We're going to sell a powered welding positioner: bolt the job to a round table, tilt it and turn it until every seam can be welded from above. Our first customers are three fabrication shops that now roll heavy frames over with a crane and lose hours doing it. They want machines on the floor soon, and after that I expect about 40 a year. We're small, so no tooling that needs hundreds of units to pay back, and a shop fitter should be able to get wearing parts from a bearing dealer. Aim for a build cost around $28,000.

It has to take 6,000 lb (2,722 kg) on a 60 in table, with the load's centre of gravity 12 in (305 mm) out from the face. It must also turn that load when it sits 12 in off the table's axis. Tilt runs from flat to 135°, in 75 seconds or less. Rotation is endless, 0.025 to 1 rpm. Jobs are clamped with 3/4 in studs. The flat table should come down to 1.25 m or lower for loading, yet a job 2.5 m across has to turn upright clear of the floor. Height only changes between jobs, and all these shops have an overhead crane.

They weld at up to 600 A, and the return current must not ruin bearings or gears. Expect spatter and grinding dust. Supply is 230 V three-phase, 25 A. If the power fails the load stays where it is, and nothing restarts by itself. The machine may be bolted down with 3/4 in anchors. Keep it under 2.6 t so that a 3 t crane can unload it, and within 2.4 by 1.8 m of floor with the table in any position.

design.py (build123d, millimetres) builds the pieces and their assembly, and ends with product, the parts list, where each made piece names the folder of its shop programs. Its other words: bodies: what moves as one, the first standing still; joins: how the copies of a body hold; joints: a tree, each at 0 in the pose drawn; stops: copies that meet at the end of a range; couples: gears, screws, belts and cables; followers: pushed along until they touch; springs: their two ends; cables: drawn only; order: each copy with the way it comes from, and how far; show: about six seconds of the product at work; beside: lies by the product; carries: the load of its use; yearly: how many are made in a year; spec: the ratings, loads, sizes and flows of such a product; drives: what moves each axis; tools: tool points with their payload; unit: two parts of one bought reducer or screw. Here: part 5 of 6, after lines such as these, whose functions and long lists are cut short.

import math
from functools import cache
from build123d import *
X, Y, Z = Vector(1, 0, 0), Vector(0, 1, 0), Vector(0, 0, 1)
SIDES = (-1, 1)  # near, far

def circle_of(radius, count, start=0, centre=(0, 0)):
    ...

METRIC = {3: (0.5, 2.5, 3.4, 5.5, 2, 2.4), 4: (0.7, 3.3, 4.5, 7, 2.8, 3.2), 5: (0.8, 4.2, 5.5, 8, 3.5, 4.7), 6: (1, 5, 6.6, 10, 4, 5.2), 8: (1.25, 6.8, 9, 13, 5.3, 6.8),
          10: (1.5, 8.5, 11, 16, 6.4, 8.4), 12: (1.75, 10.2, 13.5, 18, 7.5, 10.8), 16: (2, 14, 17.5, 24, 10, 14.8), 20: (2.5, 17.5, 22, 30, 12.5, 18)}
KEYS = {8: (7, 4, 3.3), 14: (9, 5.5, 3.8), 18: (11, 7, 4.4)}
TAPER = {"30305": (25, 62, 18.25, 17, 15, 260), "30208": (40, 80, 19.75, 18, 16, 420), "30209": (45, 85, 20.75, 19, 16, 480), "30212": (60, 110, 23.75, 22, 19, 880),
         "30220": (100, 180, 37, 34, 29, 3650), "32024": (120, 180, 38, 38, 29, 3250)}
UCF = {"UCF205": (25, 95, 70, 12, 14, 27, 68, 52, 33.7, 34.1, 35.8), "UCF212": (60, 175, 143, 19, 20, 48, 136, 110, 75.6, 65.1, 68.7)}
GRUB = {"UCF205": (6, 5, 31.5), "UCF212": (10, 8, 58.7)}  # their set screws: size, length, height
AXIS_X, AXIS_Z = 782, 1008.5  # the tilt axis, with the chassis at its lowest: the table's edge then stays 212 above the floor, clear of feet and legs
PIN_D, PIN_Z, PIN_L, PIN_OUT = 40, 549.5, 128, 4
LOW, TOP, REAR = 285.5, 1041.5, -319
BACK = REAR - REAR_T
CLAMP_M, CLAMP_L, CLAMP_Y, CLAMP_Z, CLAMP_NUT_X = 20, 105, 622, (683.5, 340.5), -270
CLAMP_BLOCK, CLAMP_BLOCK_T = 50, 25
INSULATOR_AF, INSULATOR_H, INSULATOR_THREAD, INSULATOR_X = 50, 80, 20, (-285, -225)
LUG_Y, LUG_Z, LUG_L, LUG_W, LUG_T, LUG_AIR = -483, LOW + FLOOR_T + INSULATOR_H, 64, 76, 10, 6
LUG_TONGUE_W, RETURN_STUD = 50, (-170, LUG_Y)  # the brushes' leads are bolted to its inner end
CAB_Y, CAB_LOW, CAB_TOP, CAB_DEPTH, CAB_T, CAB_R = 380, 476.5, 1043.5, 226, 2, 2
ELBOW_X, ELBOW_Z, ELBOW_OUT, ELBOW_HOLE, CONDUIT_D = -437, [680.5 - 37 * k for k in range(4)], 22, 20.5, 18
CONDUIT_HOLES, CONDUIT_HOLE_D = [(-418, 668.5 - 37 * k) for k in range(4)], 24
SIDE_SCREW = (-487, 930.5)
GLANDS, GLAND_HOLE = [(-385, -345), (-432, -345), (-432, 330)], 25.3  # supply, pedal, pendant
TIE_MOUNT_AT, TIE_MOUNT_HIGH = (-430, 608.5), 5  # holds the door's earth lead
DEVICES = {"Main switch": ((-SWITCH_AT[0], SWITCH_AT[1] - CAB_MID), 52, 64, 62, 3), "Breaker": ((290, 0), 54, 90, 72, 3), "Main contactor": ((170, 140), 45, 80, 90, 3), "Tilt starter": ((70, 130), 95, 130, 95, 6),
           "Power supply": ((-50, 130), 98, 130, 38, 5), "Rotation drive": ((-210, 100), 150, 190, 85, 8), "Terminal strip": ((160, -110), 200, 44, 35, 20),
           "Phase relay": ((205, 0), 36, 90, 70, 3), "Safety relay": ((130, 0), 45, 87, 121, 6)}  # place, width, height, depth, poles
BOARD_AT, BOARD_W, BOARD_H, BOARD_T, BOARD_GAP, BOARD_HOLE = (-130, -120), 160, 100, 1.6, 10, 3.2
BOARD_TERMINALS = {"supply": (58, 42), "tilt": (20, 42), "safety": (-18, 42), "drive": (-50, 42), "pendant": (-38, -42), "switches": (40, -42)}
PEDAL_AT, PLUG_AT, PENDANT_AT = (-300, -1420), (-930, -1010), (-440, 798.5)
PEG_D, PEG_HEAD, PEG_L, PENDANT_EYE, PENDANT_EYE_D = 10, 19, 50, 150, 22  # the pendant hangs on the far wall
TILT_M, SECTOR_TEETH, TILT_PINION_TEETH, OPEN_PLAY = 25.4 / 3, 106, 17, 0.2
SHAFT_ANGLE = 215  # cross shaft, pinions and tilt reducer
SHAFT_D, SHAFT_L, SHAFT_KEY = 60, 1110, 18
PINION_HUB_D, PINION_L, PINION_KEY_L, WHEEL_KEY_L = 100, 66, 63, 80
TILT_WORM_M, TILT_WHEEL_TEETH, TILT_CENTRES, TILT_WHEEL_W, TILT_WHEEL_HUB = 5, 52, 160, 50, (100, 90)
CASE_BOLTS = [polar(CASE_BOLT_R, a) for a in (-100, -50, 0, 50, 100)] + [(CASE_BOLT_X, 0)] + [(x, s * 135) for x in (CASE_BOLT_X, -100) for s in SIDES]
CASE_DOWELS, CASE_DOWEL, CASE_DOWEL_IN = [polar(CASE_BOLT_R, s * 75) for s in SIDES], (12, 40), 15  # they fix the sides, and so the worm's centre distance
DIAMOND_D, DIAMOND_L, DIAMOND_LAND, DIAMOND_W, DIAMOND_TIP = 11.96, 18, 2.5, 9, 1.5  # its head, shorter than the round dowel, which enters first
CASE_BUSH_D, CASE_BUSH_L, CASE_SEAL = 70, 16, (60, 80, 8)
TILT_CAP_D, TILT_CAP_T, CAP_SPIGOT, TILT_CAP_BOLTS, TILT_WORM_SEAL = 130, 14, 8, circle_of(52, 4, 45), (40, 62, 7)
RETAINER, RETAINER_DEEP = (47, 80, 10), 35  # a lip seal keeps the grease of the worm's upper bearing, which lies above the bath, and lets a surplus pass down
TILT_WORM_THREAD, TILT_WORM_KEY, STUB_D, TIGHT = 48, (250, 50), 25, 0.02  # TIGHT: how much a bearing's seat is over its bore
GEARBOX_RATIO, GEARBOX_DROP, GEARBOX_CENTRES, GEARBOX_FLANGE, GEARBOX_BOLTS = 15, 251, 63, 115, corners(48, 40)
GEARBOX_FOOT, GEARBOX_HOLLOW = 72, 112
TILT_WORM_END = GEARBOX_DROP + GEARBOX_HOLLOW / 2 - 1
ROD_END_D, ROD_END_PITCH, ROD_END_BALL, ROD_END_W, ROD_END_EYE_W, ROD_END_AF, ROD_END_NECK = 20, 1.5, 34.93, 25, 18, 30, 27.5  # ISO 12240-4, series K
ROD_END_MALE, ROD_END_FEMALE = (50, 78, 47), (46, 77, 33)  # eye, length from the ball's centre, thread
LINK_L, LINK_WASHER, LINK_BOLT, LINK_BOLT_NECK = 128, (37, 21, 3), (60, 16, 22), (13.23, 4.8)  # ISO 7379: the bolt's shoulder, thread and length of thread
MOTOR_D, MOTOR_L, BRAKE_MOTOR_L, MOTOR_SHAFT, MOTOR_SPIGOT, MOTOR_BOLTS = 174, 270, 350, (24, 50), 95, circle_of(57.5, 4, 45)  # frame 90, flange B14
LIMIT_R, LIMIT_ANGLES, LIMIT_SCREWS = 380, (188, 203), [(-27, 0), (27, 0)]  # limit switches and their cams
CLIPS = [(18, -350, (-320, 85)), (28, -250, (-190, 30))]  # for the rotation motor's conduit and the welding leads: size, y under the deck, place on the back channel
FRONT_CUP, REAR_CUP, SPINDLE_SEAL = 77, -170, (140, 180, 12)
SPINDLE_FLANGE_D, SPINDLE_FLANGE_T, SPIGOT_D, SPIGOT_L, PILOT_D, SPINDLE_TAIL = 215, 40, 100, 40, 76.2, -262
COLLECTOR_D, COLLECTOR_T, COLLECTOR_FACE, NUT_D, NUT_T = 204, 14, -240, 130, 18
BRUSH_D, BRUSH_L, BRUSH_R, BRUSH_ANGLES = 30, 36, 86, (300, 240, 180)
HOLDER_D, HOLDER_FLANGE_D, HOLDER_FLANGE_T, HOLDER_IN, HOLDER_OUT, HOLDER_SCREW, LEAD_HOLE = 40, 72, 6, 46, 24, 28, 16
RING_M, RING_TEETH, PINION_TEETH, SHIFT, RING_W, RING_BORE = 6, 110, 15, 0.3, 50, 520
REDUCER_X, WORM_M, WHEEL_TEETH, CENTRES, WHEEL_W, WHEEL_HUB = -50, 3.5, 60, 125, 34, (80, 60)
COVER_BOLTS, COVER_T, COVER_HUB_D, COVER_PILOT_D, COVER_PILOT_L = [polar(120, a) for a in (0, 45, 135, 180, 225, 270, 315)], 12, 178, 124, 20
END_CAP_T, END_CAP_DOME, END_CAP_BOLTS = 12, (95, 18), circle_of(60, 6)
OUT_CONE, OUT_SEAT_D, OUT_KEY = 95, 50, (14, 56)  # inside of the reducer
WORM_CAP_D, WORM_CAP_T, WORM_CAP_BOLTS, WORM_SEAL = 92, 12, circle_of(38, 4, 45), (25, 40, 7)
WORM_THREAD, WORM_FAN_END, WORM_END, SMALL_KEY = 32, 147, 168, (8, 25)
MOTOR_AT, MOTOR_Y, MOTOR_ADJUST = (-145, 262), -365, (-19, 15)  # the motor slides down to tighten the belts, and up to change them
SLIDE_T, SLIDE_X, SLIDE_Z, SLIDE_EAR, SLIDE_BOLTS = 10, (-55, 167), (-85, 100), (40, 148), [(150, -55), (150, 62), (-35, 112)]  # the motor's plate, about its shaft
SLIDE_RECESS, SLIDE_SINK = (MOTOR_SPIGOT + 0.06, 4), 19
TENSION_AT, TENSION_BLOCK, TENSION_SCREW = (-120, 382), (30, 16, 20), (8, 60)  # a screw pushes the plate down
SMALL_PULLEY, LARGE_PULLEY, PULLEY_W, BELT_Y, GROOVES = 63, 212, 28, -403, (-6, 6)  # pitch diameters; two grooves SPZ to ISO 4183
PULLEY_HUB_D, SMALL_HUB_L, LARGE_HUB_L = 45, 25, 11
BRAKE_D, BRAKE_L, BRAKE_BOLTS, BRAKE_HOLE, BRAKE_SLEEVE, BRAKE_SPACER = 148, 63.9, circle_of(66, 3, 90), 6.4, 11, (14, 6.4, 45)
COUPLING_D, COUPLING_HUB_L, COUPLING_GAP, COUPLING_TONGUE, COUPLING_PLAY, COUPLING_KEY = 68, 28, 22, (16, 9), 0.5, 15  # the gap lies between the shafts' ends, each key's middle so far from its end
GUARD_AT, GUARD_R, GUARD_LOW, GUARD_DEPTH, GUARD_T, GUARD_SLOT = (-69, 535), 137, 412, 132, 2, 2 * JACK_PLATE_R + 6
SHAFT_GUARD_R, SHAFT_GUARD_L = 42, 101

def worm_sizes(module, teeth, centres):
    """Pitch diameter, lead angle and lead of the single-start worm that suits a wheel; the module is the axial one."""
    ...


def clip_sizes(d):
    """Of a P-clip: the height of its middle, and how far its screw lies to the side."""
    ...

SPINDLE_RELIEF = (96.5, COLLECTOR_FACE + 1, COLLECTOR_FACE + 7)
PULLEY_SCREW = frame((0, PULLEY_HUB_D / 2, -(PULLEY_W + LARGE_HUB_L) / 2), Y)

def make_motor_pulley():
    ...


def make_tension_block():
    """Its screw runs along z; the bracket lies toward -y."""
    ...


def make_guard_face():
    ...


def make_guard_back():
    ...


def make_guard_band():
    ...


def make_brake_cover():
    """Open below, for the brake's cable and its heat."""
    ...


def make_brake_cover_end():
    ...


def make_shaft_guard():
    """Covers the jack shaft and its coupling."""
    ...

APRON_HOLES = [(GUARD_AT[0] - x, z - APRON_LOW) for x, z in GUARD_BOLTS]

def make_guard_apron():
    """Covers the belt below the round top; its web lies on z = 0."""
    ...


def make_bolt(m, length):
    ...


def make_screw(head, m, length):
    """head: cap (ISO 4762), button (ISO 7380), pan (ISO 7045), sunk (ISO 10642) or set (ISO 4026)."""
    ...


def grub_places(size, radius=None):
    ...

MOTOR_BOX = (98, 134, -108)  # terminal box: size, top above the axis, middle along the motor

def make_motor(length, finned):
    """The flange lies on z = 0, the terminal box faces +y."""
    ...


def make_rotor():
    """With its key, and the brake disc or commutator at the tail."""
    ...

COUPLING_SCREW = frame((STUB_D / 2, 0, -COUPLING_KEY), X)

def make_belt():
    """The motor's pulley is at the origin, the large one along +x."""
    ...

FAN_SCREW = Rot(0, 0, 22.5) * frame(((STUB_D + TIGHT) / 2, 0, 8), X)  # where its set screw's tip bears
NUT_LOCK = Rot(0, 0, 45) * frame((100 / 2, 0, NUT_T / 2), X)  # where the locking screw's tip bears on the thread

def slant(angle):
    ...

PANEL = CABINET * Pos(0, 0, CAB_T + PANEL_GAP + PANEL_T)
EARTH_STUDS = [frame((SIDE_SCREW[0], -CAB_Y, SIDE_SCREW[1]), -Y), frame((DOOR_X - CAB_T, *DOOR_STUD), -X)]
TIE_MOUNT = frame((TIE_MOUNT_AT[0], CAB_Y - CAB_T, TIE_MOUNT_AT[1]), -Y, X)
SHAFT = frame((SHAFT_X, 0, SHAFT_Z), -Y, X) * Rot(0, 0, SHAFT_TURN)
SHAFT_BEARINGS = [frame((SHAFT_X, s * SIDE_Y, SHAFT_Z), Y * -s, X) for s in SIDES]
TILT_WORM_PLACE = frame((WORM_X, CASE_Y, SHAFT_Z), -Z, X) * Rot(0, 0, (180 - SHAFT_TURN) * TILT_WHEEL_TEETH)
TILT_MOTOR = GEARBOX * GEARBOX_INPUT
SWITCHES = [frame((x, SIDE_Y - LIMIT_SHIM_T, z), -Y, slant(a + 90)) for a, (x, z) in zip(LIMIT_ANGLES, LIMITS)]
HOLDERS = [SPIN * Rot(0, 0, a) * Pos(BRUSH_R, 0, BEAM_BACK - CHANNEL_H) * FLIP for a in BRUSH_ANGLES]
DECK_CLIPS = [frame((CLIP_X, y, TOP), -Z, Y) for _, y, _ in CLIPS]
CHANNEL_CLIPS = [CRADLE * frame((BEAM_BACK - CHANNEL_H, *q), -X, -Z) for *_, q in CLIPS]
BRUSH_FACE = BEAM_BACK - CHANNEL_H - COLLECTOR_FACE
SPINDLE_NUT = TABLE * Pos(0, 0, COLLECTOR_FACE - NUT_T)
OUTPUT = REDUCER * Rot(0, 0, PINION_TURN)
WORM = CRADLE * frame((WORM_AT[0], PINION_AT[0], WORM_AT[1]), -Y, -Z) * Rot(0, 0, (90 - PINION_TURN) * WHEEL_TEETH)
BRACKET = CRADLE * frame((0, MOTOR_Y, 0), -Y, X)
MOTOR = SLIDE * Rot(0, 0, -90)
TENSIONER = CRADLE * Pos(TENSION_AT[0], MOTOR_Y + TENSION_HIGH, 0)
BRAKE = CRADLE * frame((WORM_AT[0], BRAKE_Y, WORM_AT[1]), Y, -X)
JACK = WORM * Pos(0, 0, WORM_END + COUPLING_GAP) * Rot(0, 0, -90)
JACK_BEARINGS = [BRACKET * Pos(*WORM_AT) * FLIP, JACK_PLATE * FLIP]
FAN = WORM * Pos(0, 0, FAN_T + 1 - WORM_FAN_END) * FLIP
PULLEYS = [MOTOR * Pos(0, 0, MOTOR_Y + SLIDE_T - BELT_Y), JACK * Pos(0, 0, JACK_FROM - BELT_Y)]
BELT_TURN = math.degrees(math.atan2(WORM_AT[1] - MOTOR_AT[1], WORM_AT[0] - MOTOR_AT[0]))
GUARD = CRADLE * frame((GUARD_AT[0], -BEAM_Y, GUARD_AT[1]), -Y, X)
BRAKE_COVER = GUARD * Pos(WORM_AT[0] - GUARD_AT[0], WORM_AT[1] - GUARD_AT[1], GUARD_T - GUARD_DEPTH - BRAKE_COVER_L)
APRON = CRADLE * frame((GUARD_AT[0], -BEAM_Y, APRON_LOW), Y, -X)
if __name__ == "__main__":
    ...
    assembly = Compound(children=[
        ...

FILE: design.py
        TENSIONER * Pos(0, 0, TENSION_AT[1]) * make_tension_block(),  # Tension block-1
        TENSIONER * Pos(0, 0, MOTOR_AT[1] + SLIDE_Z[1] + TENSION_SCREW[1]) * make_screw("set", *TENSION_SCREW),  # Tension screw-1
        MOTOR * make_motor(MOTOR_L, False),  # Rotation motor-1
        MOTOR * make_rotor(),  # Rotation rotor-1
        *[MOTOR * Pos(*q, SLIDE_T - (SLIDE_SINK - 2.24 * 8) / 2) * make_screw("sunk", 8, 20) for q in MOTOR_BOLTS],  # Rotation motor bolt
        PULLEYS[0] * make_motor_pulley(),  # Motor pulley-1
        *[place * PULLEY_SCREW * Pos(0, 0, (d - PULLEY_HUB_D) / 2 + 10) * make_screw("set", 6, 10) for place, d in zip(PULLEYS, (MOTOR_SHAFT[0], STUB_D))],  # Pulley set screw
        *[BRACKET * Pos(*MOTOR_AT, MOTOR_Y - BELT_Y + z) * Rot(0, 0, BELT_TURN) * make_belt() for z in GROOVES],  # Belt
        GUARD * make_guard_face(),  # Guard face-1
        GUARD * Pos(0, 0, 2 * GUARD_T - GUARD_DEPTH) * make_guard_band(),  # Guard band-1
        GUARD * Pos(0, 0, GUARD_T - GUARD_DEPTH) * make_guard_back(),  # Guard back-1
        BRAKE_COVER * make_brake_cover(),  # Brake cover-1
        BRAKE_COVER * Pos(0, 0, -GUARD_T) * make_brake_cover_end(),  # Brake cover end-1
        BRAKE_COVER * Pos(0, 0, -GUARD_T - SHAFT_GUARD_L) * make_shaft_guard(),  # Shaft guard-1
        APRON * make_guard_apron(),  # Guard apron-1
        *[APRON * Pos(*q, GUARD_T) * make_bolt(8, 12) for q in APRON_HOLES],  # Guard bolt
    ])


# The product

GREY = "#8b91a4 paint"
S235, S355, C45, ALLOY, BRONZE = "mild steel S235", "structural steel S355", "steel C45", "alloy steel 42CrMo4", "phosphor bronze"
MADE = {
    (S235, GREY): ["Skid cap", "Nose cap", "Brace", "Anchor tab", "Post", "Guide strip", "Rear gusset", "Near side plate", "Far side plate", "Bearing pad", "Rear plate", "Floor plate", "Deck plate", "Bulkhead",
                   "Sleeve plate", "Sleeve front", "Sleeve rear", "Sleeve rib", "Front rib", "Clamp block", "Pin handle", "Arm plate", "Arm top", "Arm ledge", "Arm underside", "Arm foot", "Arm end", "Trunnion block", "Shear bar",
                   "Lifting eye", "Name plate", "Hood", "Hood cheek", "Far hood cheek", "Tilt case", "Tilt case side", "Near end plate", "Far end plate", "Beam top", "Beam bottom", "Beam back", "Beam front", "Back channel",
                   "Table rib", "Skirt half", "Gear seat", "Motor bracket", "Cowl tab", "Far trunnion block", "Pin lug", "Mesh block", "Stop block", "Motor slide", "Tension block",
                   "Link lug", "Torque arm", "Gearbox arm", "Lobe rib", "Lobe web", "Jack plate"],
    (S355, GREY): ["Skid", "Cross tie", "Front gusset", "Height pin", "Trunnion hub", "Table plate", "Table hub"],
    (S355, "steel"): ["Torque tube"],
    (S235, "#c8283c paint"): ["Table rim"],
    ("steel DC01", GREY): ["Cabinet body", "Cabinet top", "Cabinet bottom", "Door", "Fan cowl", "Guard face", "Guard band", "Guard back", "Guard apron", "Brake cover", "Brake cover end", "Shaft guard"],
    ("galvanised steel DX51D", "zinc steel"): ["Panel", "Limit shim"],
    ("card", "card"): ["Tilt case gasket", "Tilt cap gasket", "Cover gasket", "End cap gasket", "Worm cap gasket"],  # oil-proof gasket paper
    (C45, "blackened steel"): ["Jack shaft", "Wheel spacer", "End washer", "Limit cam", "Trunnion spacer"],
    (C45, "steel"): ["Cross shaft"],
    (ALLOY, GREY): ["Trunnion pin", "Sector"],  # as sold, 30 HRC
    (ALLOY, "blackened steel"): ["Ring gear", "Stop pin"],
    (ALLOY, "steel"): ["Spindle", "Tilt pinion", "Pinion shaft"],
    (BRONZE, "bronze"): ["Tilt case bush", "Collector ring"],
    ("cast iron", GREY): ["Spindle housing", "Reducer case", "Reducer cover", "Reducer end cap", "Worm cap", "Tilt seal cap", "Tilt blind cap"],
    ("cast iron", "blackened steel"): ["Motor pulley", "Reducer pulley"],
    ("copper", GREY): ["Earth lug"],
    ("phenolic laminate", GREY): ["Brush holder"],
    ("spring steel", "blackened steel"): ["Brush spring"],
    ("FR4", "green plastic"): ["Control board"],
}
# Every screw on the cradle and in the drives goes in with medium thread locker
PAINTED_FASTENERS = {"Clamp nut": "ISO4032 M20", "Name plate screw": "ISO7380 M4x10", "Sleeve screw": "ISO7380 M6x10", "Earth bolt": "ISO4017 M12x45", "Earth nut": "ISO4032 M12", "Sector stud": "ROD M20x85", "Sector screw": "ISO4017 M20x60",
                     "Sector bolt": "ISO4017 M20x80", "Sector nut": "ISO4032 M20", "Cover bolt": "ISO4017 M8x25", "End cap bolt": "ISO4017 M8x25", "Worm cap bolt": "ISO4017 M6x25", "Cowl bolt": "ISO4017 M6x12", "Holder screw": "ISO4762 M5x16"}
FASTENERS = {"Cable lug bolt": "ISO4017 M12x30", "Insulator bolt": "ISO4017 M10x25", "Earth stud": "ISO4762 M6x16", "Earth stud nut": "ISO4032 M6", "Panel bolt": "ISO4017 M10x25", "Device screw": "ISO7045 M4x8", "Board screw": "ISO7045 M3x16",
             "Mesh screw": "ISO4762 M12x45", "Mesh nut": "ISO4032 M12", "Tilt case dowel": "ISO2338 12x40", "Shaft bearing bolt": "ISO4017 M16x55", "Tilt case bolt": "ISO4017 M10x40", "Tilt cap bolt": "ISO4017 M10x30", "Tilt motor bolt": "ISO4017 M8x20", "Torque arm bolt": "ISO4017 M12x30",
             "Gearbox bolt": "ISO4017 M8x25", "Limit switch screw": "ISO4762 M5x20", "Trunnion set screw": "ISO4026 M16x40", "Shaft bearing set screw": "ISO4026 M10x8", "Housing bolt": "ISO4017 M16x45", "Spindle nut screw": "ISO4026 M8x12", "Ring gear screw": "ISO4762 M12x50",
             "Ring gear dowel": "ISO2338 12x60", "Reducer bolt": "ISO4017 M12x40", "End washer bolt": "ISO4017 M12x25", "Coupling set screw": "ISO4026 M8x16", "Bracket bolt": "ISO4017 M10x20",
             "Jack bearing bolt": "ISO4017 M10x25", "Rotation motor bolt": "ISO10642 M8x20", "Guard bolt": "ISO4017 M8x12", "Jack bearing set screw": "ISO4026 M6x5", "Gearbox washer bolt": "ISO4017 M10x20",
             "Sector dowel": "ISO2338 16x60", "Table dowel": "ISO2338 12x30", "Pulley set screw": "ISO4026 M6x10", "Impeller set screw": "ISO4026 M5x8", "Clip bolt": "ISO4762 M6x10",
             "Slide bolt": "ISO4017 M10x25", "Slide washer": "ISO7089 M10", "Tension screw": "ISO4026 M8x60", "Brake screw": "ISO4762 M6x120", "Jack plate screw": "ISO4762 M10x140",
             "Gearbox arm bolt": "ISO4017 M10x30", "Rod end nut": "ISO4035 M20x1.5", "Link washer": "ISO7089 M20", "Link nut washer": "ISO7089 M16", "Link nut": "ISO4032 M16"}


def at(place, x=0, y=0, z=0):
    return [round(v, 3) for v in (place * Pos(x, y, z)).position]


def unit(name, grams, finish="steel", material="steel", **more):
    return {"bought": name, "grams": grams, "finish": finish, "material": material, **more}


def thread(male, d, pitch, start, end):
    return {"male": male, "d": d, "pitch": pitch, "from": list(start), "to": list(end)}


def along_z(male, d, pitch, z0, z1, at=(0, 0)):
    return thread(male, d, pitch, (*at, z0), (*at, z1))


def taper_pair(prefix, size):
    bore, outside, wide, _, _, grams = TAPER[size]
    name = f"taper roller bearing {size}, {bore} x {outside} x {wide}"
    return {f"{prefix} cup": unit(name, round(grams / 3), "ground steel", "bearing steel 100Cr6"), f"{prefix} cone": unit(name, round(2 * grams / 3), "ground steel", "bearing steel 100Cr6")}


def flange_pair(prefix, size, grams):
    name, m = f"ball bearing in a square four-bolt housing, {UCF[size][0]} mm bore", GRUB[size][0]
    threads = [thread(False, m, METRIC[m][0], at(place), at(place, 0, 0, (UCF[size][0] - UCF[size][8]) / 2)) for place in grub_places(size, UCF[size][8] / 2)]
    return {f"{prefix} housing": unit(name, round(0.85 * grams), "green paint", "cast iron"), f"{prefix} ring": unit(name, round(0.15 * grams), "bright steel", "bearing steel 100Cr6", threads=threads)}


def worm_set(prefix, module, teeth, centres, rating, bronze, grams, **more):
    """Worm and wheel are sold as a matched pair, with the shaft's ends and the wheel's bore finished to order."""
    sizes = f"centres {centres}, module {module}, {teeth}:1, {rating} N m"
    return {f"{prefix} worm": unit(f"case-hardened and ground worm shaft of a matched set, {sizes}", grams[0], "ground steel", "case-hardening steel 16MnCr5", **more),
            f"{prefix} worm wheel": unit(f"throated worm wheel of a matched set, {bronze}, {sizes}", grams[1], "bronze", "bronze")}


def seal(sizes, grams):
    return unit("rotary shaft seal {} x {} x {}, type A, nbr".format(*sizes), grams, "black rubber", "rubber NBR")


def key(width, length):
    return unit(f"parallel key DIN 6885 A {width} x {KEYS[width][0]} x {length}", round(width * KEYS[width][0] * length * 0.0074), "steel", C45)


PLANNED_THREADS = {"Clamp block": {"threads": [along_z(False, CLAMP_M, METRIC[CLAMP_M][0], 0, CLAMP_BLOCK_T)]}, "Spindle": {"threads": [along_z(True, 100, 2, SPINDLE_TAIL, SPINDLE_RELIEF[1])]}}
TILT_MOTOR_NAME = "three-phase brake motor 3 hp (2.2 kW), 1750 rpm, 230/460 V 8.5/4.3 A, 90L B14, with spring-applied brake 16 N m"
ROTATION_MOTOR_NAME = "shunt-wound DC motor 2 hp (1.5 kW), 14.3 N m up to 1000 rpm, 1500 rpm with weakened field, armature 180 V 10 A, field 200 V 0.6 A, flange 90 B14"
BRAKE_NAME = "spring-applied brake 32 N m, 24 V, bore 25, 148 x 63.9, flange"
SWIVEL_NAME = "spherical plain bearing GE60ES, 60 x 90 x 44, with grease groove, 245 kN"
LIMIT_NAME = "plunger limit switch with slotted foot, opens at 1.4 of 5 mm, 1 NC + 1 NO, 240 V 10 A, IP67"
HINGE_NAME = "weld-on flag hinge with a loose pin, barrel 12, 60 long"
LATCH_NAME = "weld-on toggle latch 60 x 20, raised base, wire bail, 500 N"
PEDAL_NAME = "hooded foot switch, momentary, 10 A 250 V, with a gland for a 12 mm cord"
MALE_END_NAME, FEMALE_END_NAME = "rod end M20 x 1.5, male, right-hand, bore 20, 42.5 kN", "female rod end M20 x 1.5, right-hand, bore 20, 42.5 kN"
COUPLING_NAME = "Oldham coupling 68 x 78, 80 N m (160 peak), for 4 mm and 3 degrees"
GEARBOX_NAME = f"worm gearbox size 63, {GEARBOX_RATIO}:1, hollow output 25, input 90 B14"
MOTOR_THREADS = [along_z(False, 8, 1.25, 0, -16, q) for q in MOTOR_BOLTS]
UNITS = {
    **taper_pair("Tilt worm", "30208"), **taper_pair("Front spindle", "32024"), **taper_pair("Rear spindle", "30220"), **taper_pair("Wheel", "30209"), **taper_pair("Pinion", "30212"), **taper_pair("Rotation worm", "30305"),
    **flange_pair("Shaft bearing", "UCF212", 4500), **flange_pair("Jack bearing", "UCF205", 800),
    "Trunnion race": unit(SWIVEL_NAME, 510, "ground steel", "bearing steel 100Cr6"), "Trunnion ball": unit(SWIVEL_NAME, 590, "ground steel", "bearing steel 100Cr6"),
    **worm_set("Tilt", TILT_WORM_M, TILT_WHEEL_TEETH, TILT_CENTRES, 2800, "CuAl10Fe5Ni5", (5600, 21000), threads=[along_z(False, 10, 1.5, TILT_WORM_END, TILT_WORM_END - 20)]),
    **worm_set("Rotation", WORM_M, WHEEL_TEETH, CENTRES, 1250, "CuSn12Ni2", (1750, 10500)),
    "Brake body": unit(BRAKE_NAME, 4928, "zinc steel", S235), "Brake disc": unit(BRAKE_NAME, 415, "blackened steel"), "Brake spacer": unit("spacer sleeve 14 x 6.4 x 45", 43, "zinc steel"),
    "Coupling hub": unit(f"hub of an {COUPLING_NAME}, bore 25 with keyway", 270, "aluminium", "aluminium", threads=[thread(False, 8, 1.25, at(COUPLING_SCREW, 0, 0, KEYS[8][2]), at(COUPLING_SCREW, 0, 0, (COUPLING_D - STUB_D) / 2))]),
    "Coupling disc": unit(f"disc of an {COUPLING_NAME}", 80, "black plastic", "acetal (POM)"), "Jack spacer": unit("spacer sleeve 20 x 10.5 x 120", 214, "zinc steel"),
    "Upper rod end": unit(MALE_END_NAME, 246.3, "zinc steel", threads=[along_z(True, ROD_END_D, ROD_END_PITCH, -ROD_END_MALE[1], ROD_END_MALE[2] - ROD_END_MALE[1])]),
    "Lower rod end": unit(FEMALE_END_NAME, 286.3, "zinc steel", threads=[along_z(False, ROD_END_D, ROD_END_PITCH, -ROD_END_FEMALE[1], ROD_END_FEMALE[2] - ROD_END_FEMALE[1])]),
    "Upper rod end ball": unit(MALE_END_NAME, 93.7, "chrome", "bearing steel 100Cr6"), "Lower rod end ball": unit(FEMALE_END_NAME, 93.7, "chrome", "bearing steel 100Cr6"),
    "Link bolt": unit("shoulder screw 20 x 60, M16, ISO 7379, 12.9", 247.6, "blackened steel", threads=[along_z(True, LINK_BOLT[1], 2, -LINK_BOLT_NECK[1], -LINK_BOLT[2])]),
    "Gearbox arm bush": unit("bonded bush for a torque arm, 10 x 25 x 14, steel sleeves", 25, "black rubber"), "Grease retainer": seal(RETAINER, 55),

    "Earth brush": unit("metal-graphite earthing brush 30 x 36, 200 A", 120, "copper", "copper graphite"),
    "Insulator": unit("standoff insulator 50 x 80, M10 both ends, 1000 V", 260, "red plastic", "glass polyester", threads=[along_z(False, 10, 1.5, 0, INSULATOR_THREAD), along_z(False, 10, 1.5, INSULATOR_H, INSULATOR_H - INSULATOR_THREAD)]),
    "Cross shaft seal": seal(CASE_SEAL, 39), "Pinion seal": seal(CASE_SEAL, 39), "Tilt worm seal": seal(TILT_WORM_SEAL, 25), "Rotation worm seal": seal(WORM_SEAL, 11), "Spindle seal": seal(SPINDLE_SEAL, 210),
    "Tilt pinion key": key(SHAFT_KEY, PINION_KEY_L), "Tilt wheel key": key(SHAFT_KEY, WHEEL_KEY_L), "Tilt worm key": key(8, TILT_WORM_KEY[1]), "Rotation wheel key": key(*OUT_KEY), "Input key": key(*SMALL_KEY),
    "Tilt motor": unit(TILT_MOTOR_NAME, 17000, GREY, "aluminium", threads=MOTOR_THREADS), "Tilt rotor": unit(TILT_MOTOR_NAME, 6000),
    "Rotation motor": unit(ROTATION_MOTOR_NAME, 27000, GREY, threads=MOTOR_THREADS), "Rotation rotor": unit(ROTATION_MOTOR_NAME, 9000),
    "Gearbox case": unit(GEARBOX_NAME, 3800, GREY, "aluminium", threads=[thread(False, 8, 1.25, (-GEARBOX_FOOT, y, z), (18 - GEARBOX_FOOT, y, z)) for y, z in GEARBOX_BOLTS]),
    "Gearbox input": unit(GEARBOX_NAME, 800), "Gearbox output": unit(GEARBOX_NAME, 1700, "bronze", "bronze"),
    "Belt": unit("V-belt XPZ 962, cogged, one of a matched pair", 65, "black rubber", "rubber", flexible=True),
    "Reducer fan": unit("die-cast cooling impeller 98, bore 25, tapped for a set screw", 95, "aluminium", "aluminium", threads=[thread(False, 5, 0.8, at(FAN_SCREW), at(FAN_SCREW, 0, 0, 7.5))]),
    "Clamp screw": unit(f"square-head set screw DIN 479 M{CLAMP_M}x{CLAMP_L}", 330, GREY, threads=[along_z(True, CLAMP_M, 2.5, 0, 5 - CLAMP_L)]),
    "Table screw": unit("countersunk socket screw M16x65, class 10.9", 115, "blackened steel", threads=[along_z(True, 16, 2, -10, -65)]),
    "Spindle nut": unit("bearing nut M100 x 2 with a radial locking screw", 700, threads=[along_z(False, 100, 2, 0, NUT_T), thread(False, 8, 1.25, at(NUT_LOCK), at(NUT_LOCK, 0, 0, (NUT_D - 100) / 2))]),
    "Grease nipple": unit("grease nipple M8, straight, long body", 14, GREY, threads=[along_z(True, 8, 1.25, 0, -5.5)]),
    "Oil plug": unit("screw plug DIN910 M16x1.5, steel, hexagon head 17, with sealing ring", 37, "zinc steel", threads=[along_z(True, 16, 1.5, 0, -12)]),
    "Breather": unit("pressure relief plug M16x1.5, opens at 0.3 bar, with sealing ring", 40, "brass", "brass", threads=[along_z(True, 16, 1.5, 0, -12)]),  # both gear cases are filled with fluid grease, NLGI 00
    "Trunnion shim": unit("shim ring 60 x 75 x 2, steel, DIN 988", 25), "Spindle shim": unit("shim ring 100 x 120 x 2, steel, DIN 988", 54),
    "Conduit clip": unit("rubber-lined cable clamp 18, long leg, M6", 15, "zinc steel"), "Lead clip": unit("rubber-lined cable clamp 28, long leg, M6", 20, "zinc steel"),
    "Door seal": unit("self-adhesive EPDM foam strip 12 x 6, from the roll", 30, "black rubber", "foam", flexible=True),
    "Cable tie mount": unit("self-adhesive cable tie mount 20 x 20, with its tie", 1, "white plastic", "PA6"),
    "Limit switch": unit(LIMIT_NAME, 220, "dark grey paint", "zinc"), "Limit plunger": unit(LIMIT_NAME, 20),
    "Cable lug": unit("copper cable lug for 3 x 50 mm2, M12", 85, "copper", "copper"),
    "Door latch": unit(LATCH_NAME, 21, GREY, S235), "Latch lever": unit(LATCH_NAME, 8, GREY, S235), "Latch bail": unit(LATCH_NAME, 4, GREY, S235), "Latch keeper": unit("weld-on keeper for a draw latch", 5, GREY, S235),
    "Hinge pin half": unit(HINGE_NAME, 25, GREY, S235), "Hinge cap half": unit(HINGE_NAME, 23, GREY, S235), "Hinge pin": unit(HINGE_NAME, 17, GREY, S235),
    "Main switch": unit("base-mounted main switch with extension rod, 3 poles, 600 V 32 A", 220, "black plastic", "PA6 V0"),
    "Switch handle": unit("lockable door-coupling handle, 22 mm fixing, with gasket", 50, GREY, "PA6 V0", threads=[along_z(True, 22, 1.5, 0, -9)]),
    "Handle nut": unit("panel nut M22 x 1.5", 6, "zinc steel", threads=[along_z(False, 22, 1.5, 0, 3.5)]),
    "Conduit elbow": unit("liquid-tight conduit elbow M20, 90 degrees", 110, GREY, "zinc", threads=[along_z(True, 20, 1.5, 0, -10)]),
    "Elbow locknut": unit("conduit locknut M20 x 1.5", 6, "zinc steel", threads=[along_z(False, 20, 1.5, 0, 3.5)]),
    "Cable gland": unit("cable gland M25 x 1.5, cable 10 to 17 mm", 73, GREY, "brass", threads=[along_z(True, 25, 1.5, 0, -8)]),
    "Gland locknut": unit("gland locknut M25 x 1.5", 7, "nickel-plated", "brass", threads=[along_z(False, 25, 1.5, 0, 3.5)]),
    "Earth lock washer": unit("spring lock washer M6, DIN 127 B, 6.1 x 11.8 x 1.6", 1, "zinc steel", "spring steel"),
    "Tilt case diamond pin": unit(f"diamond locating pin with collar, hardened and ground, shank {CASE_DOWEL[0]} p6, head {DIAMOND_D} x {DIAMOND_L}", 24, "ground steel"),
    "Gearbox washer": unit("thick washer 10.5 x 35 x 3", 20, "zinc steel"),
    "Panel spacer": unit("spacer sleeve 20 x 10.5 x 8", 14, "zinc steel"), "Board spacer": unit("spacer sleeve 6 x 3.2 x 10", 1, "white plastic", "PA6"),
    "Breaker": unit("circuit breaker, 3 poles, 480 V 25 A", 380, "light grey plastic", "PA6 V0"),
    "Main contactor": unit("contactor, 3 poles and mirror contact, 25 A, coil 24 V DC with suppressor", 500, "dark grey plastic", "PA6 V0"),
    "Tilt starter": unit("interlocked reversing contactor pair 12 A with overload relay and brake rectifier, coils 24 V DC", 1200, "dark grey plastic", "PA6 V0"),
    "Power supply": unit("enclosed power supply 230 V to 24 V 100 W", 500, "aluminium", "aluminium"),
    "Rotation drive": unit("regenerative thyristor DC drive with field control and brake relay, 230 V in, 180 V 10 A out, 15 A peak, 2 hp", 1600, "aluminium", "aluminium"),
    "Phase relay": unit("phase-sequence and phase-loss relay, 3 x 230 V, contact 24 V 5 A", 130, "light grey plastic", "PA6 V0"),
    "Safety relay": unit("two-channel emergency-stop relay with monitored reset and feedback loop, 24 V DC, 3 contacts of 6 A", 270, "yellow plastic", "PA6 V0"),
    "Terminal strip": unit("terminal strip, 20 poles, 600 V 30 A", 300, "black plastic", "PA6 V0"),
    "Pendant": unit("control pendant 24 V with two-channel emergency stop, reset, two held and two latching push buttons and 10 k speed knob", 900, "yellow plastic", "ABS V0"),
    "Pendant peg": unit(f"headed weld stud ISO 13918 SD {PEG_D} x {PEG_L}", 42, GREY, S235),
    "Pedal hood": unit(PEDAL_NAME, 483, "black plastic", "ABS"), "Pedal": unit(PEDAL_NAME, 56, "grey plastic", "ABS"),
    "Supply plug": unit("industrial plug, 3 poles and earth, 250 V 30 A", 220, "red plastic", "PA6"),
}


def some(name, *numbers):
    return [f"{name}-{n}" for n in numbers]


def first(name, count=1):
    return some(name, *range(1, count + 1))


def one(*names):
    return [f"{name}-1" for name in names]


def both(*names):
    return [copy for name in names for copy in first(name, 2)]


def put(copies, way=None, travel=60, **more):
    return {"put": [copies] if isinstance(copies, str) else copies, **({"from": [round(v, 4) for v in way], "travel": travel} if way else {}), **more}


def lead_in(copies, *moves):
    """A way in of several straight moves, listed from the place outward."""
    return {**put(copies), "path": [[round(v, 3) for v in move] for move in moves]}


def group(name, *steps):
    return {"group": name, "steps": list(steps)}


def each_side(name, travel=60, count=1, inward=False):
    """The near copies from the near side, then the far ones from the far side."""
    return [put(some(name, *range(k * count + 1, k * count + count + 1)), Y * (-s if inward else s), travel) for k, s in enumerate(SIDES)]


def welds(*pairs):
    """Each pair is a copy and the copies that it is welded to."""
    return [[copy, other, "weld"] for copy, *others in pairs for other in others]


def side_welds(n, plate, end, block):
    """All MIG fillets; n is 1 on the near side and 2 on the far side."""
    c = lambda name, k=n: f"{name}-{k}"
    return welds(
        (c("Skid"), c("Skid cap"), c("Nose cap"), *both("Cross tie"), c("Brace"), *some("Anchor tab", 2 * n - 1, 2 * n), c("Post"), c("Rear gusset"), c("Front gusset")),
        (c("Post"), *both("Cross tie"), *some("Guide strip", 2 * n - 1, 2 * n)), (c("Rear gusset"), c("Guide strip", 2 * n - 1)), (c("Front gusset"), c("Guide strip", 2 * n)),
        (plate, *one("Floor plate", "Rear plate", "Deck plate"), c("Bearing pad"), c("Sleeve front"), c("Sleeve rear"), c("Front rib"), c("Arm top"), c("Arm ledge"), c("Arm underside"), c("Arm foot"), c("Arm end")),
        (plate, c("Pin lug"), *some("Mesh block", 2 * n - 1, 2 * n)),
        (c("Sleeve plate"), c("Sleeve front"), c("Sleeve rear")), *((c("Sleeve rib", 4 * n - k), plate, c("Sleeve rear")) for k in range(4)), (c("Sleeve rear"), *some("Clamp block", 2 * n - 1, 2 * n)),
        (c("Arm plate"), c("Sleeve front"), c("Arm top"), c("Arm underside"), c("Arm foot"), c("Arm end"), c("Lifting eye")), (c("Arm end"), block, c("Shear bar")),
        (c("Height pin"), c("Pin handle")), (c("Door latch"), "Cabinet body-1"), (c("Latch keeper"), "Door-1"), (c("Hinge pin half"), "Cabinet body-1"), (c("Hinge cap half"), "Door-1"),
        (end, *one("Beam top", "Beam bottom", "Beam back", "Beam front", "Back channel"), c("Trunnion hub")), (c("Skirt half"), "Table plate-1"))


# The two worm wheels and the tilt pinions are heated and shrunk on
PRESSED = [("Trunnion race-1", "Trunnion block-1"), ("Trunnion race-2", "Far trunnion block-1"), ("Ring gear dowel-1", "Ring gear-1"), ("Ring gear dowel-2", "Ring gear-1"),
           ("Front spindle cup-1", "Spindle housing-1"), ("Rear spindle cup-1", "Spindle housing-1"), ("Front spindle cone-1", "Spindle-1"), ("Pinion cup-1", "Reducer cover-1"), ("Pinion seal-1", "Reducer cover-1"),
           ("Pinion cone-1", "Pinion shaft-1"), ("Tilt worm seal-1", "Tilt seal cap-1"), ("Rotation worm wheel-1", "Pinion shaft-1"), *((gear, "Cross shaft-1") for gear in [*both("Tilt pinion"), "Tilt worm wheel-1"]),
           ("Table dowel-1", "Spindle-1"), ("Grease retainer-1", "Tilt case-1"), ("Gearbox arm bush-1", "Gearbox arm-1"), *zip(first("Sector dowel", 4), some("Sector", 1, 1, 2, 2)), *((dowel, "Tilt case-1") for dowel in both("Tilt case dowel", "Tilt case diamond pin")),
           *((pin, "Sector-2") for pin in both("Limit cam", "Stop pin")), *((f"{a}-{n}", f"{b}-{n}") for n in (1, 2) for a, b in (("Tilt case bush", "Tilt case side"), ("Cross shaft seal", "Tilt case side"), ("Rotation worm seal", "Worm cap"))),
           *((f"{a}-{n}", f"{b}-1") for n in (1, 2) for a, b in (("Spindle seal", "Spindle housing"), ("Tilt worm cone", "Tilt worm"), ("Rotation worm cone", "Rotation worm")))]

TILT_RATIO = SECTOR_TEETH / TILT_PINION_TEETH * TILT_WHEEL_TEETH * GEARBOX_RATIO
ROTATION_RATIO = RING_TEETH / PINION_TEETH * WHEEL_TEETH * LARGE_PULLEY / SMALL_PULLEY
PAYLOAD_KG, LOAD_REACH = 2722, 305
LOOSENED = {**{f"pin {n}": PIN_L + 10 for n in (1, 2)}, **{f"clamp {n}": 120 for n in range(1, 5)}}
OBLIQUE = slant(SHAFT_ANGLE - 180)


def panel_point(name, row, across=0):
    """A terminal of a unit on the panel, in its upper (1) or lower (-1) row."""
    (x, y), _, high, deep, _ = DEVICES[name]
    return at(PANEL, x + across, y + row * (high / 2 - 7), 0.7 * deep)


def board_point(terminal):
    x, y = BOARD_TERMINALS[terminal]
    return at(PANEL, BOARD_AT[0] + x, BOARD_AT[1] + y, BOARD_GAP + BOARD_T + 4)


def cable(d, finish, *points):
    """points: (body, place, direction)."""
    return {"d": d, "finish": finish, "through": [[body, [round(v, 1) for v in place], [round(v, 3) for v in Vector(*way).normalized()]] for body, place, way in points]}


def wire(d, finish, start, end):
    """A loop of wire from one terminal on the panel to another."""
    middle = ((Vector(*start) + Vector(*end)) / 2)
    return cable(d, finish, ("chassis", start, -X), ("chassis", (BACK - 150, middle.Y, middle.Z), (0, end[1] - start[1], end[2] - start[2])), ("chassis", end, X))


def conduit(k, *rest):
    """From elbow k through the rear plate."""
    y, z = CONDUIT_HOLES[k]
    return cable(CONDUIT_D, GREY, ("chassis", (ELBOW_X + 12, -CAB_Y - ELBOW_OUT, ELBOW_Z[k]), X), ("chassis", (ELBOW_X + 42, -CAB_Y - ELBOW_OUT, ELBOW_Z[k]), X), ("chassis", (BACK - 4, y, z), X), ("chassis", (REAR + 10, y, z), X), *rest)


def tilt_loop(k, aside=0, up=0):
    """From clip k under the deck, in a hanging loop that has 100 to spare with the table flat, through clip k on the back channel."""
    d, y, (end, _) = CLIPS[k]
    high = clip_sizes(d)[0] + up
    return [("chassis", (-130, y + aside, TOP - 50 - up), (1, 0, 0.6)), ("chassis", at(DECK_CLIPS[k], aside, 0, high), X), ("chassis", (70 - up, y + aside, 888.5), (0.15, 0, -1)), ("chassis", (170, y - 15 + aside, 698.5 - up), X),
            ("chassis", (310 + up, y - 30 + aside, 868.5), (0.6, 0, 1)), ("cradle", at(CHANNEL_CLIPS[k], aside, 0, high), Y)]


def through_gland(k, *inside):
    return [*inside, ("chassis", (*GLANDS[k], CAB_LOW + 15), -Z), ("chassis", (*GLANDS[k], CAB_LOW - 32), -Z)]


SUPPLY_CORD = [*through_gland(0), ("chassis", (-485, -450, 323.5), (-0.55, -0.7, -0.7)), ("base", (-705, -730, 10), (-0.6, -0.8, 0)), ("base", (*PLUG_AT, 32), (-0.6, -0.8, 0))]
PENDANT_CORD = [*through_gland(2), ("chassis", (-436, 375, 378.5), Y), ("chassis", (PENDANT_AT[0], CAB_Y + 31, PENDANT_AT[1] - 154), Z)]
# Supply: 230 V, three phases and earth, 25 A: plug, grey cable, main switch, breaker, main contactor.
# Earth: by the grey cable's green core to the terminal strip's bridged end poles, from there to the studs in the cabinet and the door, and by a core of each conduit to the motors and limit switches.
# 230 V three-phase: tilt starter (reversing pair, overload, brake rectifier), lowest conduit, tilt motor 8.5 A and its brake.
# 180 V DC, 10 A, and 200 V DC, 0.6 A: rotation drive, top conduit with a loop for the tilt, armature and field of the rotation motor.
# 24 V DC, 4 A: power supply, control board, safety relay. The board's relays, each pair interlocked, switch the tilt starter's coils and the drive's run inputs; its 10 V feeds the speed knob.
# 0 V of the safety relay and the main contactor's coil: a lead of its own from the power supply, looped from one to the other.
# Rotation brake, 24 V 1.7 A: power supply, the drive's brake relay, which is closed only while the drive runs, top conduit, the motor's terminal box, brake.
# Inputs of the board: pendant (black cord), hooded pedal (yellow cord), the two limit switches (middle conduits), each in series with its own direction's relay.
# Nothing moves unless a tilt button or the pedal is held. The pendant's cord is coiled and stretches to 4 m; it is drawn straight
# Both contacts of the pendant's stop button go to the safety relay. One of its outputs drops the main contactor, which cuts both drives and sets both brakes; another takes the 24 V off the buttons and the starter's coils.
# After a stop or a loss of the mains nothing starts until the pendant's reset is pressed and let go; its loop runs through the contactor's mirror contact and the pedal's relay, so a welded contactor or a held pedal bars it.
# The phase relay lies in that contactor's coil lead: with two phases swapped, which would run the tilt past its limit switches, nothing starts.
# Welding return, 600 A: the table's bare face, its hub, spindle, nut, collector ring, three metal-graphite brushes, three leads of 50 mm2, earth lug.
# Brushes and lug are insulated from cradle and chassis, so no bearing or tooth lies in a path to the welder.
CABLES = [
    cable(16, "#7d8598 plastic", ("chassis", panel_point("Main switch", -1), -X), ("chassis", (-480, -280, 768.5), (0, -0.2, -1)), ("chassis", (-430, -320, 608.5), (0.4, -0.2, -1)), *SUPPLY_CORD),
    cable(12, "yellow rubber", *through_gland(1, ("chassis", panel_point("Terminal strip", -1, 80), -X), ("chassis", (-440, -300, 588.5), (0, -0.7, -1))), ("chassis", (-415, -385, 343.5), (0.5, -0.7, -0.1)), ("chassis", (-352, -450, 400.5), (0.1, -1, 0.3)),
          ("chassis", (-345, -565, 388.5), (0, -1, -0.6)), ("base", (-335, -740, 130), (0, -0.8, -1)), ("base", (-328, -900, 7), -Y), ("base", (PEDAL_AT[0], PEDAL_AT[1] + 75, 12), -Y)),
    cable(12, "black rubber", ("chassis", board_point("pendant"), -X), *PENDANT_CORD),
    conduit(0, ("chassis", (-220, -390, 808.5), (0.2, 0.1, 1)), *tilt_loop(0), ("cradle", (AXIS_X - 275, -235, AXIS_Z + 150), (0.6, 1, 0.4)),
            ("cradle", (AXIS_X - 190, -50, AXIS_Z + 168), (1, 0.5, 0)), ("cradle", (AXIS_X - 60, -75, AXIS_Z + 185), (0.5, -1, 0.5)), ("cradle", at(MOTOR, 0, 100, MOTOR_BOX[2] - MOTOR_BOX[0] / 2), -Y)),
    *(conduit(k + 1, ("chassis", (-230, -250, 708.5 - 60 * k), (0.1, 1, 0.3)), ("chassis", (-200, 350, 928.5 - 40 * k), (0.3, 1, 0.2)), ("chassis", (90, 528, 958.5 - 35 * k), X),
              ("chassis", at(SWITCHES[k], 0, -20, 28), slant(LIMIT_ANGLES[k] - 180))) for k in (0, 1)),
    cable(6, "black rubber", ("cradle", at(MOTOR, -MOTOR_BOX[0] / 2, 100, MOTOR_BOX[2] + 25), Z), ("cradle", at(BRAKE, 0, -BRAKE_D / 2, 40), Z)),
    conduit(3, ("chassis", (-150, -260, 548.5), (0.7, 0.7, 0)), ("chassis", (80, 100, 563.5), (1, 0.3, 0)), ("chassis", at(TILT_MOTOR, -MOTOR_BOX[0] / 2, -108, MOTOR_BOX[2]), X)),
    *(cable(13, "black rubber", ("chassis", (RETURN_STUD[0] - up, RETURN_STUD[1] + 50, LUG_Z + LUG_T + 16 - aside), Y), ("chassis", (-200 + up, -340 + aside, 588.5), (0, 0.3, 1)), *tilt_loop(1, aside, up),
            ("cradle", Vector(*at(place, 0, 0, HOLDER_OUT + 55)) + Vector(0, -45, 25), (0, 1, -0.5)), ("cradle", at(place, 0, 0, HOLDER_OUT + 6), X), ("cradle", at(place, 0, 0, BRUSH_FACE + BRUSH_L - 18), X))
      for (aside, up), place in zip(circle_of(7.5, len(HOLDERS), 90), HOLDERS)),
    wire(9, "black rubber", panel_point("Main switch", 1), panel_point("Breaker", 1)),
    cable(4, "green rubber", ("door", at(EARTH_STUDS[1], 0, 0, -13), X), ("chassis", (-535, 330, 498.5), Y), ("chassis", at(TIE_MOUNT, 0, 0, TIE_MOUNT_HIGH), X), ("chassis", (-410, 250, 598.5), -Y), ("chassis", panel_point("Terminal strip", -1, -92), X)),
    cable(4, "green rubber", ("chassis", (SIDE_SCREW[0], 12 - CAB_Y, SIDE_SCREW[1]), Y), ("chassis", (-470, -330, 758.5), -Z), ("chassis", panel_point("Terminal strip", 1, 92), X)),
    wire(9, "black rubber", panel_point("Breaker", -1), panel_point("Main contactor", 1)),
    wire(9, "black rubber", panel_point("Main contactor", -1), panel_point("Tilt starter", 1)),
    wire(7, "black rubber", panel_point("Main contactor", -1, -13), panel_point("Rotation drive", 1)),
    wire(6, "black rubber", panel_point("Breaker", -1, -16), panel_point("Power supply", 1)),
    wire(9, "black rubber", panel_point("Tilt starter", -1), panel_point("Terminal strip", 1, 20)),
    wire(9, "black rubber", panel_point("Rotation drive", -1, 45), panel_point("Terminal strip", 1, -30)),
    wire(4, "blue rubber", panel_point("Power supply", -1), board_point("supply")),
    wire(4, "blue rubber", board_point("tilt"), panel_point("Tilt starter", -1, -35)),
    wire(5, "black rubber", panel_point("Breaker", -1, 16), panel_point("Phase relay", 1)),
    wire(5, "blue rubber", board_point("safety"), panel_point("Safety relay", -1, -16)),
    cable(5, "black rubber", ("chassis", panel_point("Safety relay", -1, -3), -X), ("chassis", (-490, -60, 608.5), (0, 1, -0.6)), ("chassis", (-470, 250, 548.5), (0.2, 1, -0.1)), *PENDANT_CORD),  # the stop button's cores run on inside the pendant's cord
    wire(4, "blue rubber", panel_point("Safety relay", -1, 16), panel_point("Phase relay", -1, -10)),
    wire(4, "blue rubber", panel_point("Safety relay", 1, -3), panel_point("Main contactor", -1, -13)),
    wire(4, "blue rubber", panel_point("Phase relay", -1, 10), panel_point("Main contactor", -1, 13)),
    wire(4, "blue rubber", panel_point("Power supply", -1, -37), panel_point("Rotation drive", -1, 9)),
    wire(4, "blue rubber", board_point("drive"), panel_point("Rotation drive", -1, -45)),
    wire(4, "blue rubber", board_point("switches"), panel_point("Terminal strip", -1, -80)),
    *(cable(8, "black rubber", ("chassis", panel_point("Terminal strip", -1, 50 - 30 * k), -X), ("chassis", (ELBOW_X, -325, z), -Y), ("chassis", (ELBOW_X, -CAB_Y - 12, z), -Y)) for k, z in enumerate(ELBOW_Z)),
    cable(4, "green rubber", ("chassis", panel_point("Terminal strip", -1, 92), -X), ("chassis", (-400, -290, 593.5), (0, -0.7, -1)), *SUPPLY_CORD),  # the earth core runs on inside the grey cable
    wire(4, "green rubber", panel_point("Terminal strip", 1, 92), panel_point("Terminal strip", 1, -92)),
    wire(4, "blue rubber", panel_point("Power supply", -1, 37), panel_point("Safety relay", 1, -16)),
    wire(4, "blue rubber", panel_point("Safety relay", 1, -16), panel_point("Main contactor", 1, 13)),
]


def key_side(place):
    return (place * Rot(0, 90, 0)).z_axis.direction


def screwed_in(copy, way, travel, place, *gearing):
    return put(copy, way, travel, lead=round(worm_sizes(*gearing)[2], 4), at=at(place))


def case_side(n):
    out = Y * SIDES[n - 1]
    return group(f"case side {n}", put(f"Tilt case side-{n}"), put(f"Tilt case bush-{n}", -out, 30), put(f"Cross shaft seal-{n}", out, 20))


def jack_bearing(n):
    return put([f"Jack bearing housing-{n}", f"Jack bearing ring-{n}"], Y, 100), put(some("Jack bearing bolt", *range(4 * n - 3, 4 * n + 1)), Y, 30)


def jack_set_screws(n):
    return [put(f"Jack bearing set screw-{2 * n - 1 + k}", (JACK_BEARINGS[n - 1] * grub).z_axis.direction, 60) for k, grub in enumerate(grub_places("UCF205"))]


BASE_STEPS = [
    put("Cross tie-1"), put("Skid-1", -Y), put("Skid-2", Y), put("Cross tie-2", Z, 150), put("Brace-1", Z, 100), put("Brace-2", Z, 100), put(both("Skid cap"), -X), put(both("Nose cap"), X), put(first("Anchor tab", 4), Z, 150),
    put(both("Post"), Z), put(some("Guide strip", 1, 3), -X), put(some("Guide strip", 2, 4), X), put(both("Rear gusset"), -X), put(both("Front gusset"), X)]
CHASSIS_GROUP = group(
    "chassis",
    put("Floor plate-1"), put("Near side plate-1", -Y), put("Far side plate-1", Y), group("bulkhead", put("Bulkhead-1"), put(some("Link lug", 3, 4), X)), put("@bulkhead", Z, 800),
    put("Rear plate-1", -X), put("Deck plate-1", Z), *each_side("Bearing pad"),
    *each_side("Pin lug"), *each_side("Mesh block", 60, 2, inward=True), put("Stop block-1", -Y),
    *(step for name, count in (("Sleeve rear", 1), ("Sleeve front", 1), ("Sleeve plate", 1), ("Clamp block", 2), ("Sleeve rib", 4), ("Front rib", 1), ("Arm foot", 1), ("Arm underside", 1), ("Arm top", 1)) for step in each_side(name, 130, count)),
    put(both("Arm ledge"), Z), *each_side("Arm plate"), put(both("Arm end"), slant(45)), put(one("Trunnion block", "Far trunnion block"), slant(45)), put(both("Shear bar"), slant(45)), *each_side("Lifting eye"),
    group("cabinet", put("Cabinet body-1"), put("Cabinet top-1", Z), put("Cabinet bottom-1", -Z), put("Pendant peg-1", Y, 20), *(put([f"Door latch-{n}", f"Latch lever-{n}", f"Latch bail-{n}"], -Y, 20) for n in (1, 2))),
    put("@cabinet", -X, 100), put("Hood-1", Z), put("Hood cheek-1", -Y, 250), put("Far hood cheek-1", Y, 250))
TILT_DRIVE_GROUP = group(
    "tilt drive",
    put("Cross shaft-1"), put("Torque tube-1", -Y, 820), case_side(1), put("@case side 1", Y, 320), put("Tilt case gasket-1", Y, 320),
    put("Tilt wheel key-1", key_side(SHAFT), 20), put("Tilt worm wheel-1", Y, 280), group("tilt case", put("Tilt case-1"), *each_side("Tilt case dowel", 30), *each_side("Tilt case diamond pin", 30)), put("@tilt case", Y, 310),
    screwed_in("Tilt worm-1", Z, 460, TILT_WORM_PLACE, TILT_WORM_M, TILT_WHEEL_TEETH, TILT_CENTRES),
    put("Tilt worm cone-1", -Z, 170), put("Tilt worm cup-1", -Z, 170), put("Grease retainer-1", Z), put("Tilt worm cone-2", Z), put("Tilt worm cup-2", Z),
    group("seal cap", put("Tilt seal cap-1"), put("Tilt worm seal-1", -Z, 20)), put("Tilt cap gasket-1", -Z, 150), put("@seal cap", -Z, 150), put("Tilt cap gasket-2", Z), put("Tilt blind cap-1", Z), put(first("Tilt cap bolt", 4), -Z, 40), put(some("Tilt cap bolt", 5, 6, 7, 8), Z, 40),
    put("Grease nipple-3", Z, 20), group("torque arm", put("Torque arm-1"), put(both("Link lug"), -X)), put("@torque arm", -X), put(first("Torque arm bolt", 4), -X, 40),
    case_side(2), put("Tilt case gasket-2", Y, 200), put("@case side 2", Y, 200),
    *each_side("Tilt case bolt", 50, len(CASE_BOLTS)), put(one("Breather", "Oil plug"), -Y, 20), put(some("Oil plug", 2, 3), Y, 20), put(both("Tilt pinion key"), key_side(SHAFT), 20), *each_side("Tilt pinion", 150),
    *(put([f"Shaft bearing housing-{n}", f"Shaft bearing ring-{n}"], Y * s, 80) for n, s in zip((1, 2), SIDES)), put("Tilt worm key-1", key_side(TILT_WORM_PLACE), 15),
    group("geared motor", put(one("Gearbox case", "Gearbox input", "Gearbox output")), put(one("Tilt motor", "Tilt rotor"), -Y, 70), *(lead_in(f"Tilt motor bolt-{k + 1}", Y * 21, Vector(x, 0, -y) * 2) for k, (x, y) in enumerate(MOTOR_BOLTS)),
          group("gearbox arm", put("Gearbox arm-1"), put("Gearbox arm bush-1", -X, 20)), put("@gearbox arm", -X), put(first("Gearbox bolt", 4), -X, 35)),
    put("@geared motor", -Z, 120), put("Gearbox washer-1", -Z, 20), put("Gearbox washer bolt-1", -Z, 30), put("Gearbox arm bolt-1", -X, 40),
    *(put(f"Shaft bearing set screw-{2 * n + k + 1}", (place * grub).z_axis.direction, 100) for n, place in enumerate(SHAFT_BEARINGS) for k, grub in enumerate(grub_places("UCF212"))))
SPINDLE_GROUP = group(
    "spindle",
    put("Spindle housing-1"), put("Front spindle cup-1", X, 70), put("Front spindle cone-1", X, 70), put("Spindle seal-1", X, 30), put("Spindle-1", X, 420), put("Rear spindle cup-1", -X, 110),
    put("Spindle shim-1", -X, 110), put("Rear spindle cone-1", -X, 110), put("Spindle seal-2", -X, 70), put("Collector ring-1", -X, 70), put("Spindle nut-1", -X, 40),
    put("Spindle nut screw-1", (SPINDLE_NUT * NUT_LOCK).z_axis.direction, 30))
ROTATION_DRIVE_GROUP = group(
    "rotation drive",
    put("Reducer case-1"),
    group("output",
          put("Reducer cover-1"), put("Pinion cup-1", -X, 100), put("Pinion seal-1", X, 20), put("Pinion shaft-1", X, 200), put("Pinion cone-1", -X, 180), put("Wheel spacer-1", -X, 160),
          put("Rotation wheel key-1", key_side(OUTPUT), 15), put("Rotation worm wheel-1", -X, 90), put("Wheel cone-1", -X, 30), put("End washer-1", -X, 20), put("End washer bolt-1", -X, 35)),
    put("Cover gasket-1", X), put("@output", X, 130), put(first("Cover bolt", len(COVER_BOLTS)), X, 35), put("Breather-2", X, 20), put("Wheel cup-1", -X, 40), put("End cap gasket-1", -X, 40), put("Reducer end cap-1", -X, 40), put(first("End cap bolt", len(END_CAP_BOLTS)), -X, 35),
    screwed_in("Rotation worm-1", -Y, 280, WORM, WORM_M, WHEEL_TEETH, CENTRES), *each_side("Rotation worm cone", 90), *each_side("Rotation worm cup", 90), *each_side("Worm cap gasket", 70),
    *(step for n, s in zip((1, 2), SIDES) for step in (group(f"worm cap {n}", put(f"Worm cap-{n}"), put(f"Rotation worm seal-{n}", Y * s, 20)), put(f"@worm cap {n}", Y * s, 70))),
    *each_side("Worm cap bolt", 35, 4), put("Reducer fan-1", Y, 25), put("Impeller set screw-1", (FAN * FAN_SCREW).z_axis.direction, 45), group("cowl", put("Fan cowl-1"), put("Cowl tab-1", Z, 20)), put("@cowl", Y, 50), put(both("Cowl bolt"), Y, 20),
    put("Input key-1", key_side(WORM), 10), put("Coupling hub-1", -Y, 50), put("Coupling set screw-1", key_side(WORM), 25))
MOTOR_MOUNT_GROUP = group(
    "motor mount",
    put("Motor bracket-1"), put("Tension block-1", Y, 20),
    group("motor", put(one("Rotation motor", "Rotation rotor")), put("Motor slide-1", -Y, 60), put(first("Rotation motor bolt", 4), -Y, 25),
          put("Motor pulley-1", -Y, 50), put("Pulley set screw-1", (PULLEYS[0] * PULLEY_SCREW).z_axis.direction, 20)),
    put("@motor", Y, 70), put(first("Slide washer", 3), Y, 20), put(first("Slide bolt", 3), Y, 35), put("Tension screw-1", Z, 50),
    *jack_bearing(1), put(first("Brake spacer", 3), Y, 50), put(one("Brake body", "Brake disc"), Y, 30), put(first("Brake screw", 3), Y, 130),
    group("jack shaft", put("Jack shaft-1"), put("Input key-4", key_side(JACK), 10)), put("@jack shaft", Y, 190), *jack_set_screws(1),
    put(first("Jack spacer", 3), Y), put("Jack plate-1", Y, 110), put(first("Jack plate screw", 3), Y, 150), *jack_bearing(2), *jack_set_screws(2),
    put("Input key-2", key_side(JACK), 10), put("Coupling hub-2", Y, 50), put("Coupling set screw-2", key_side(JACK), 25))
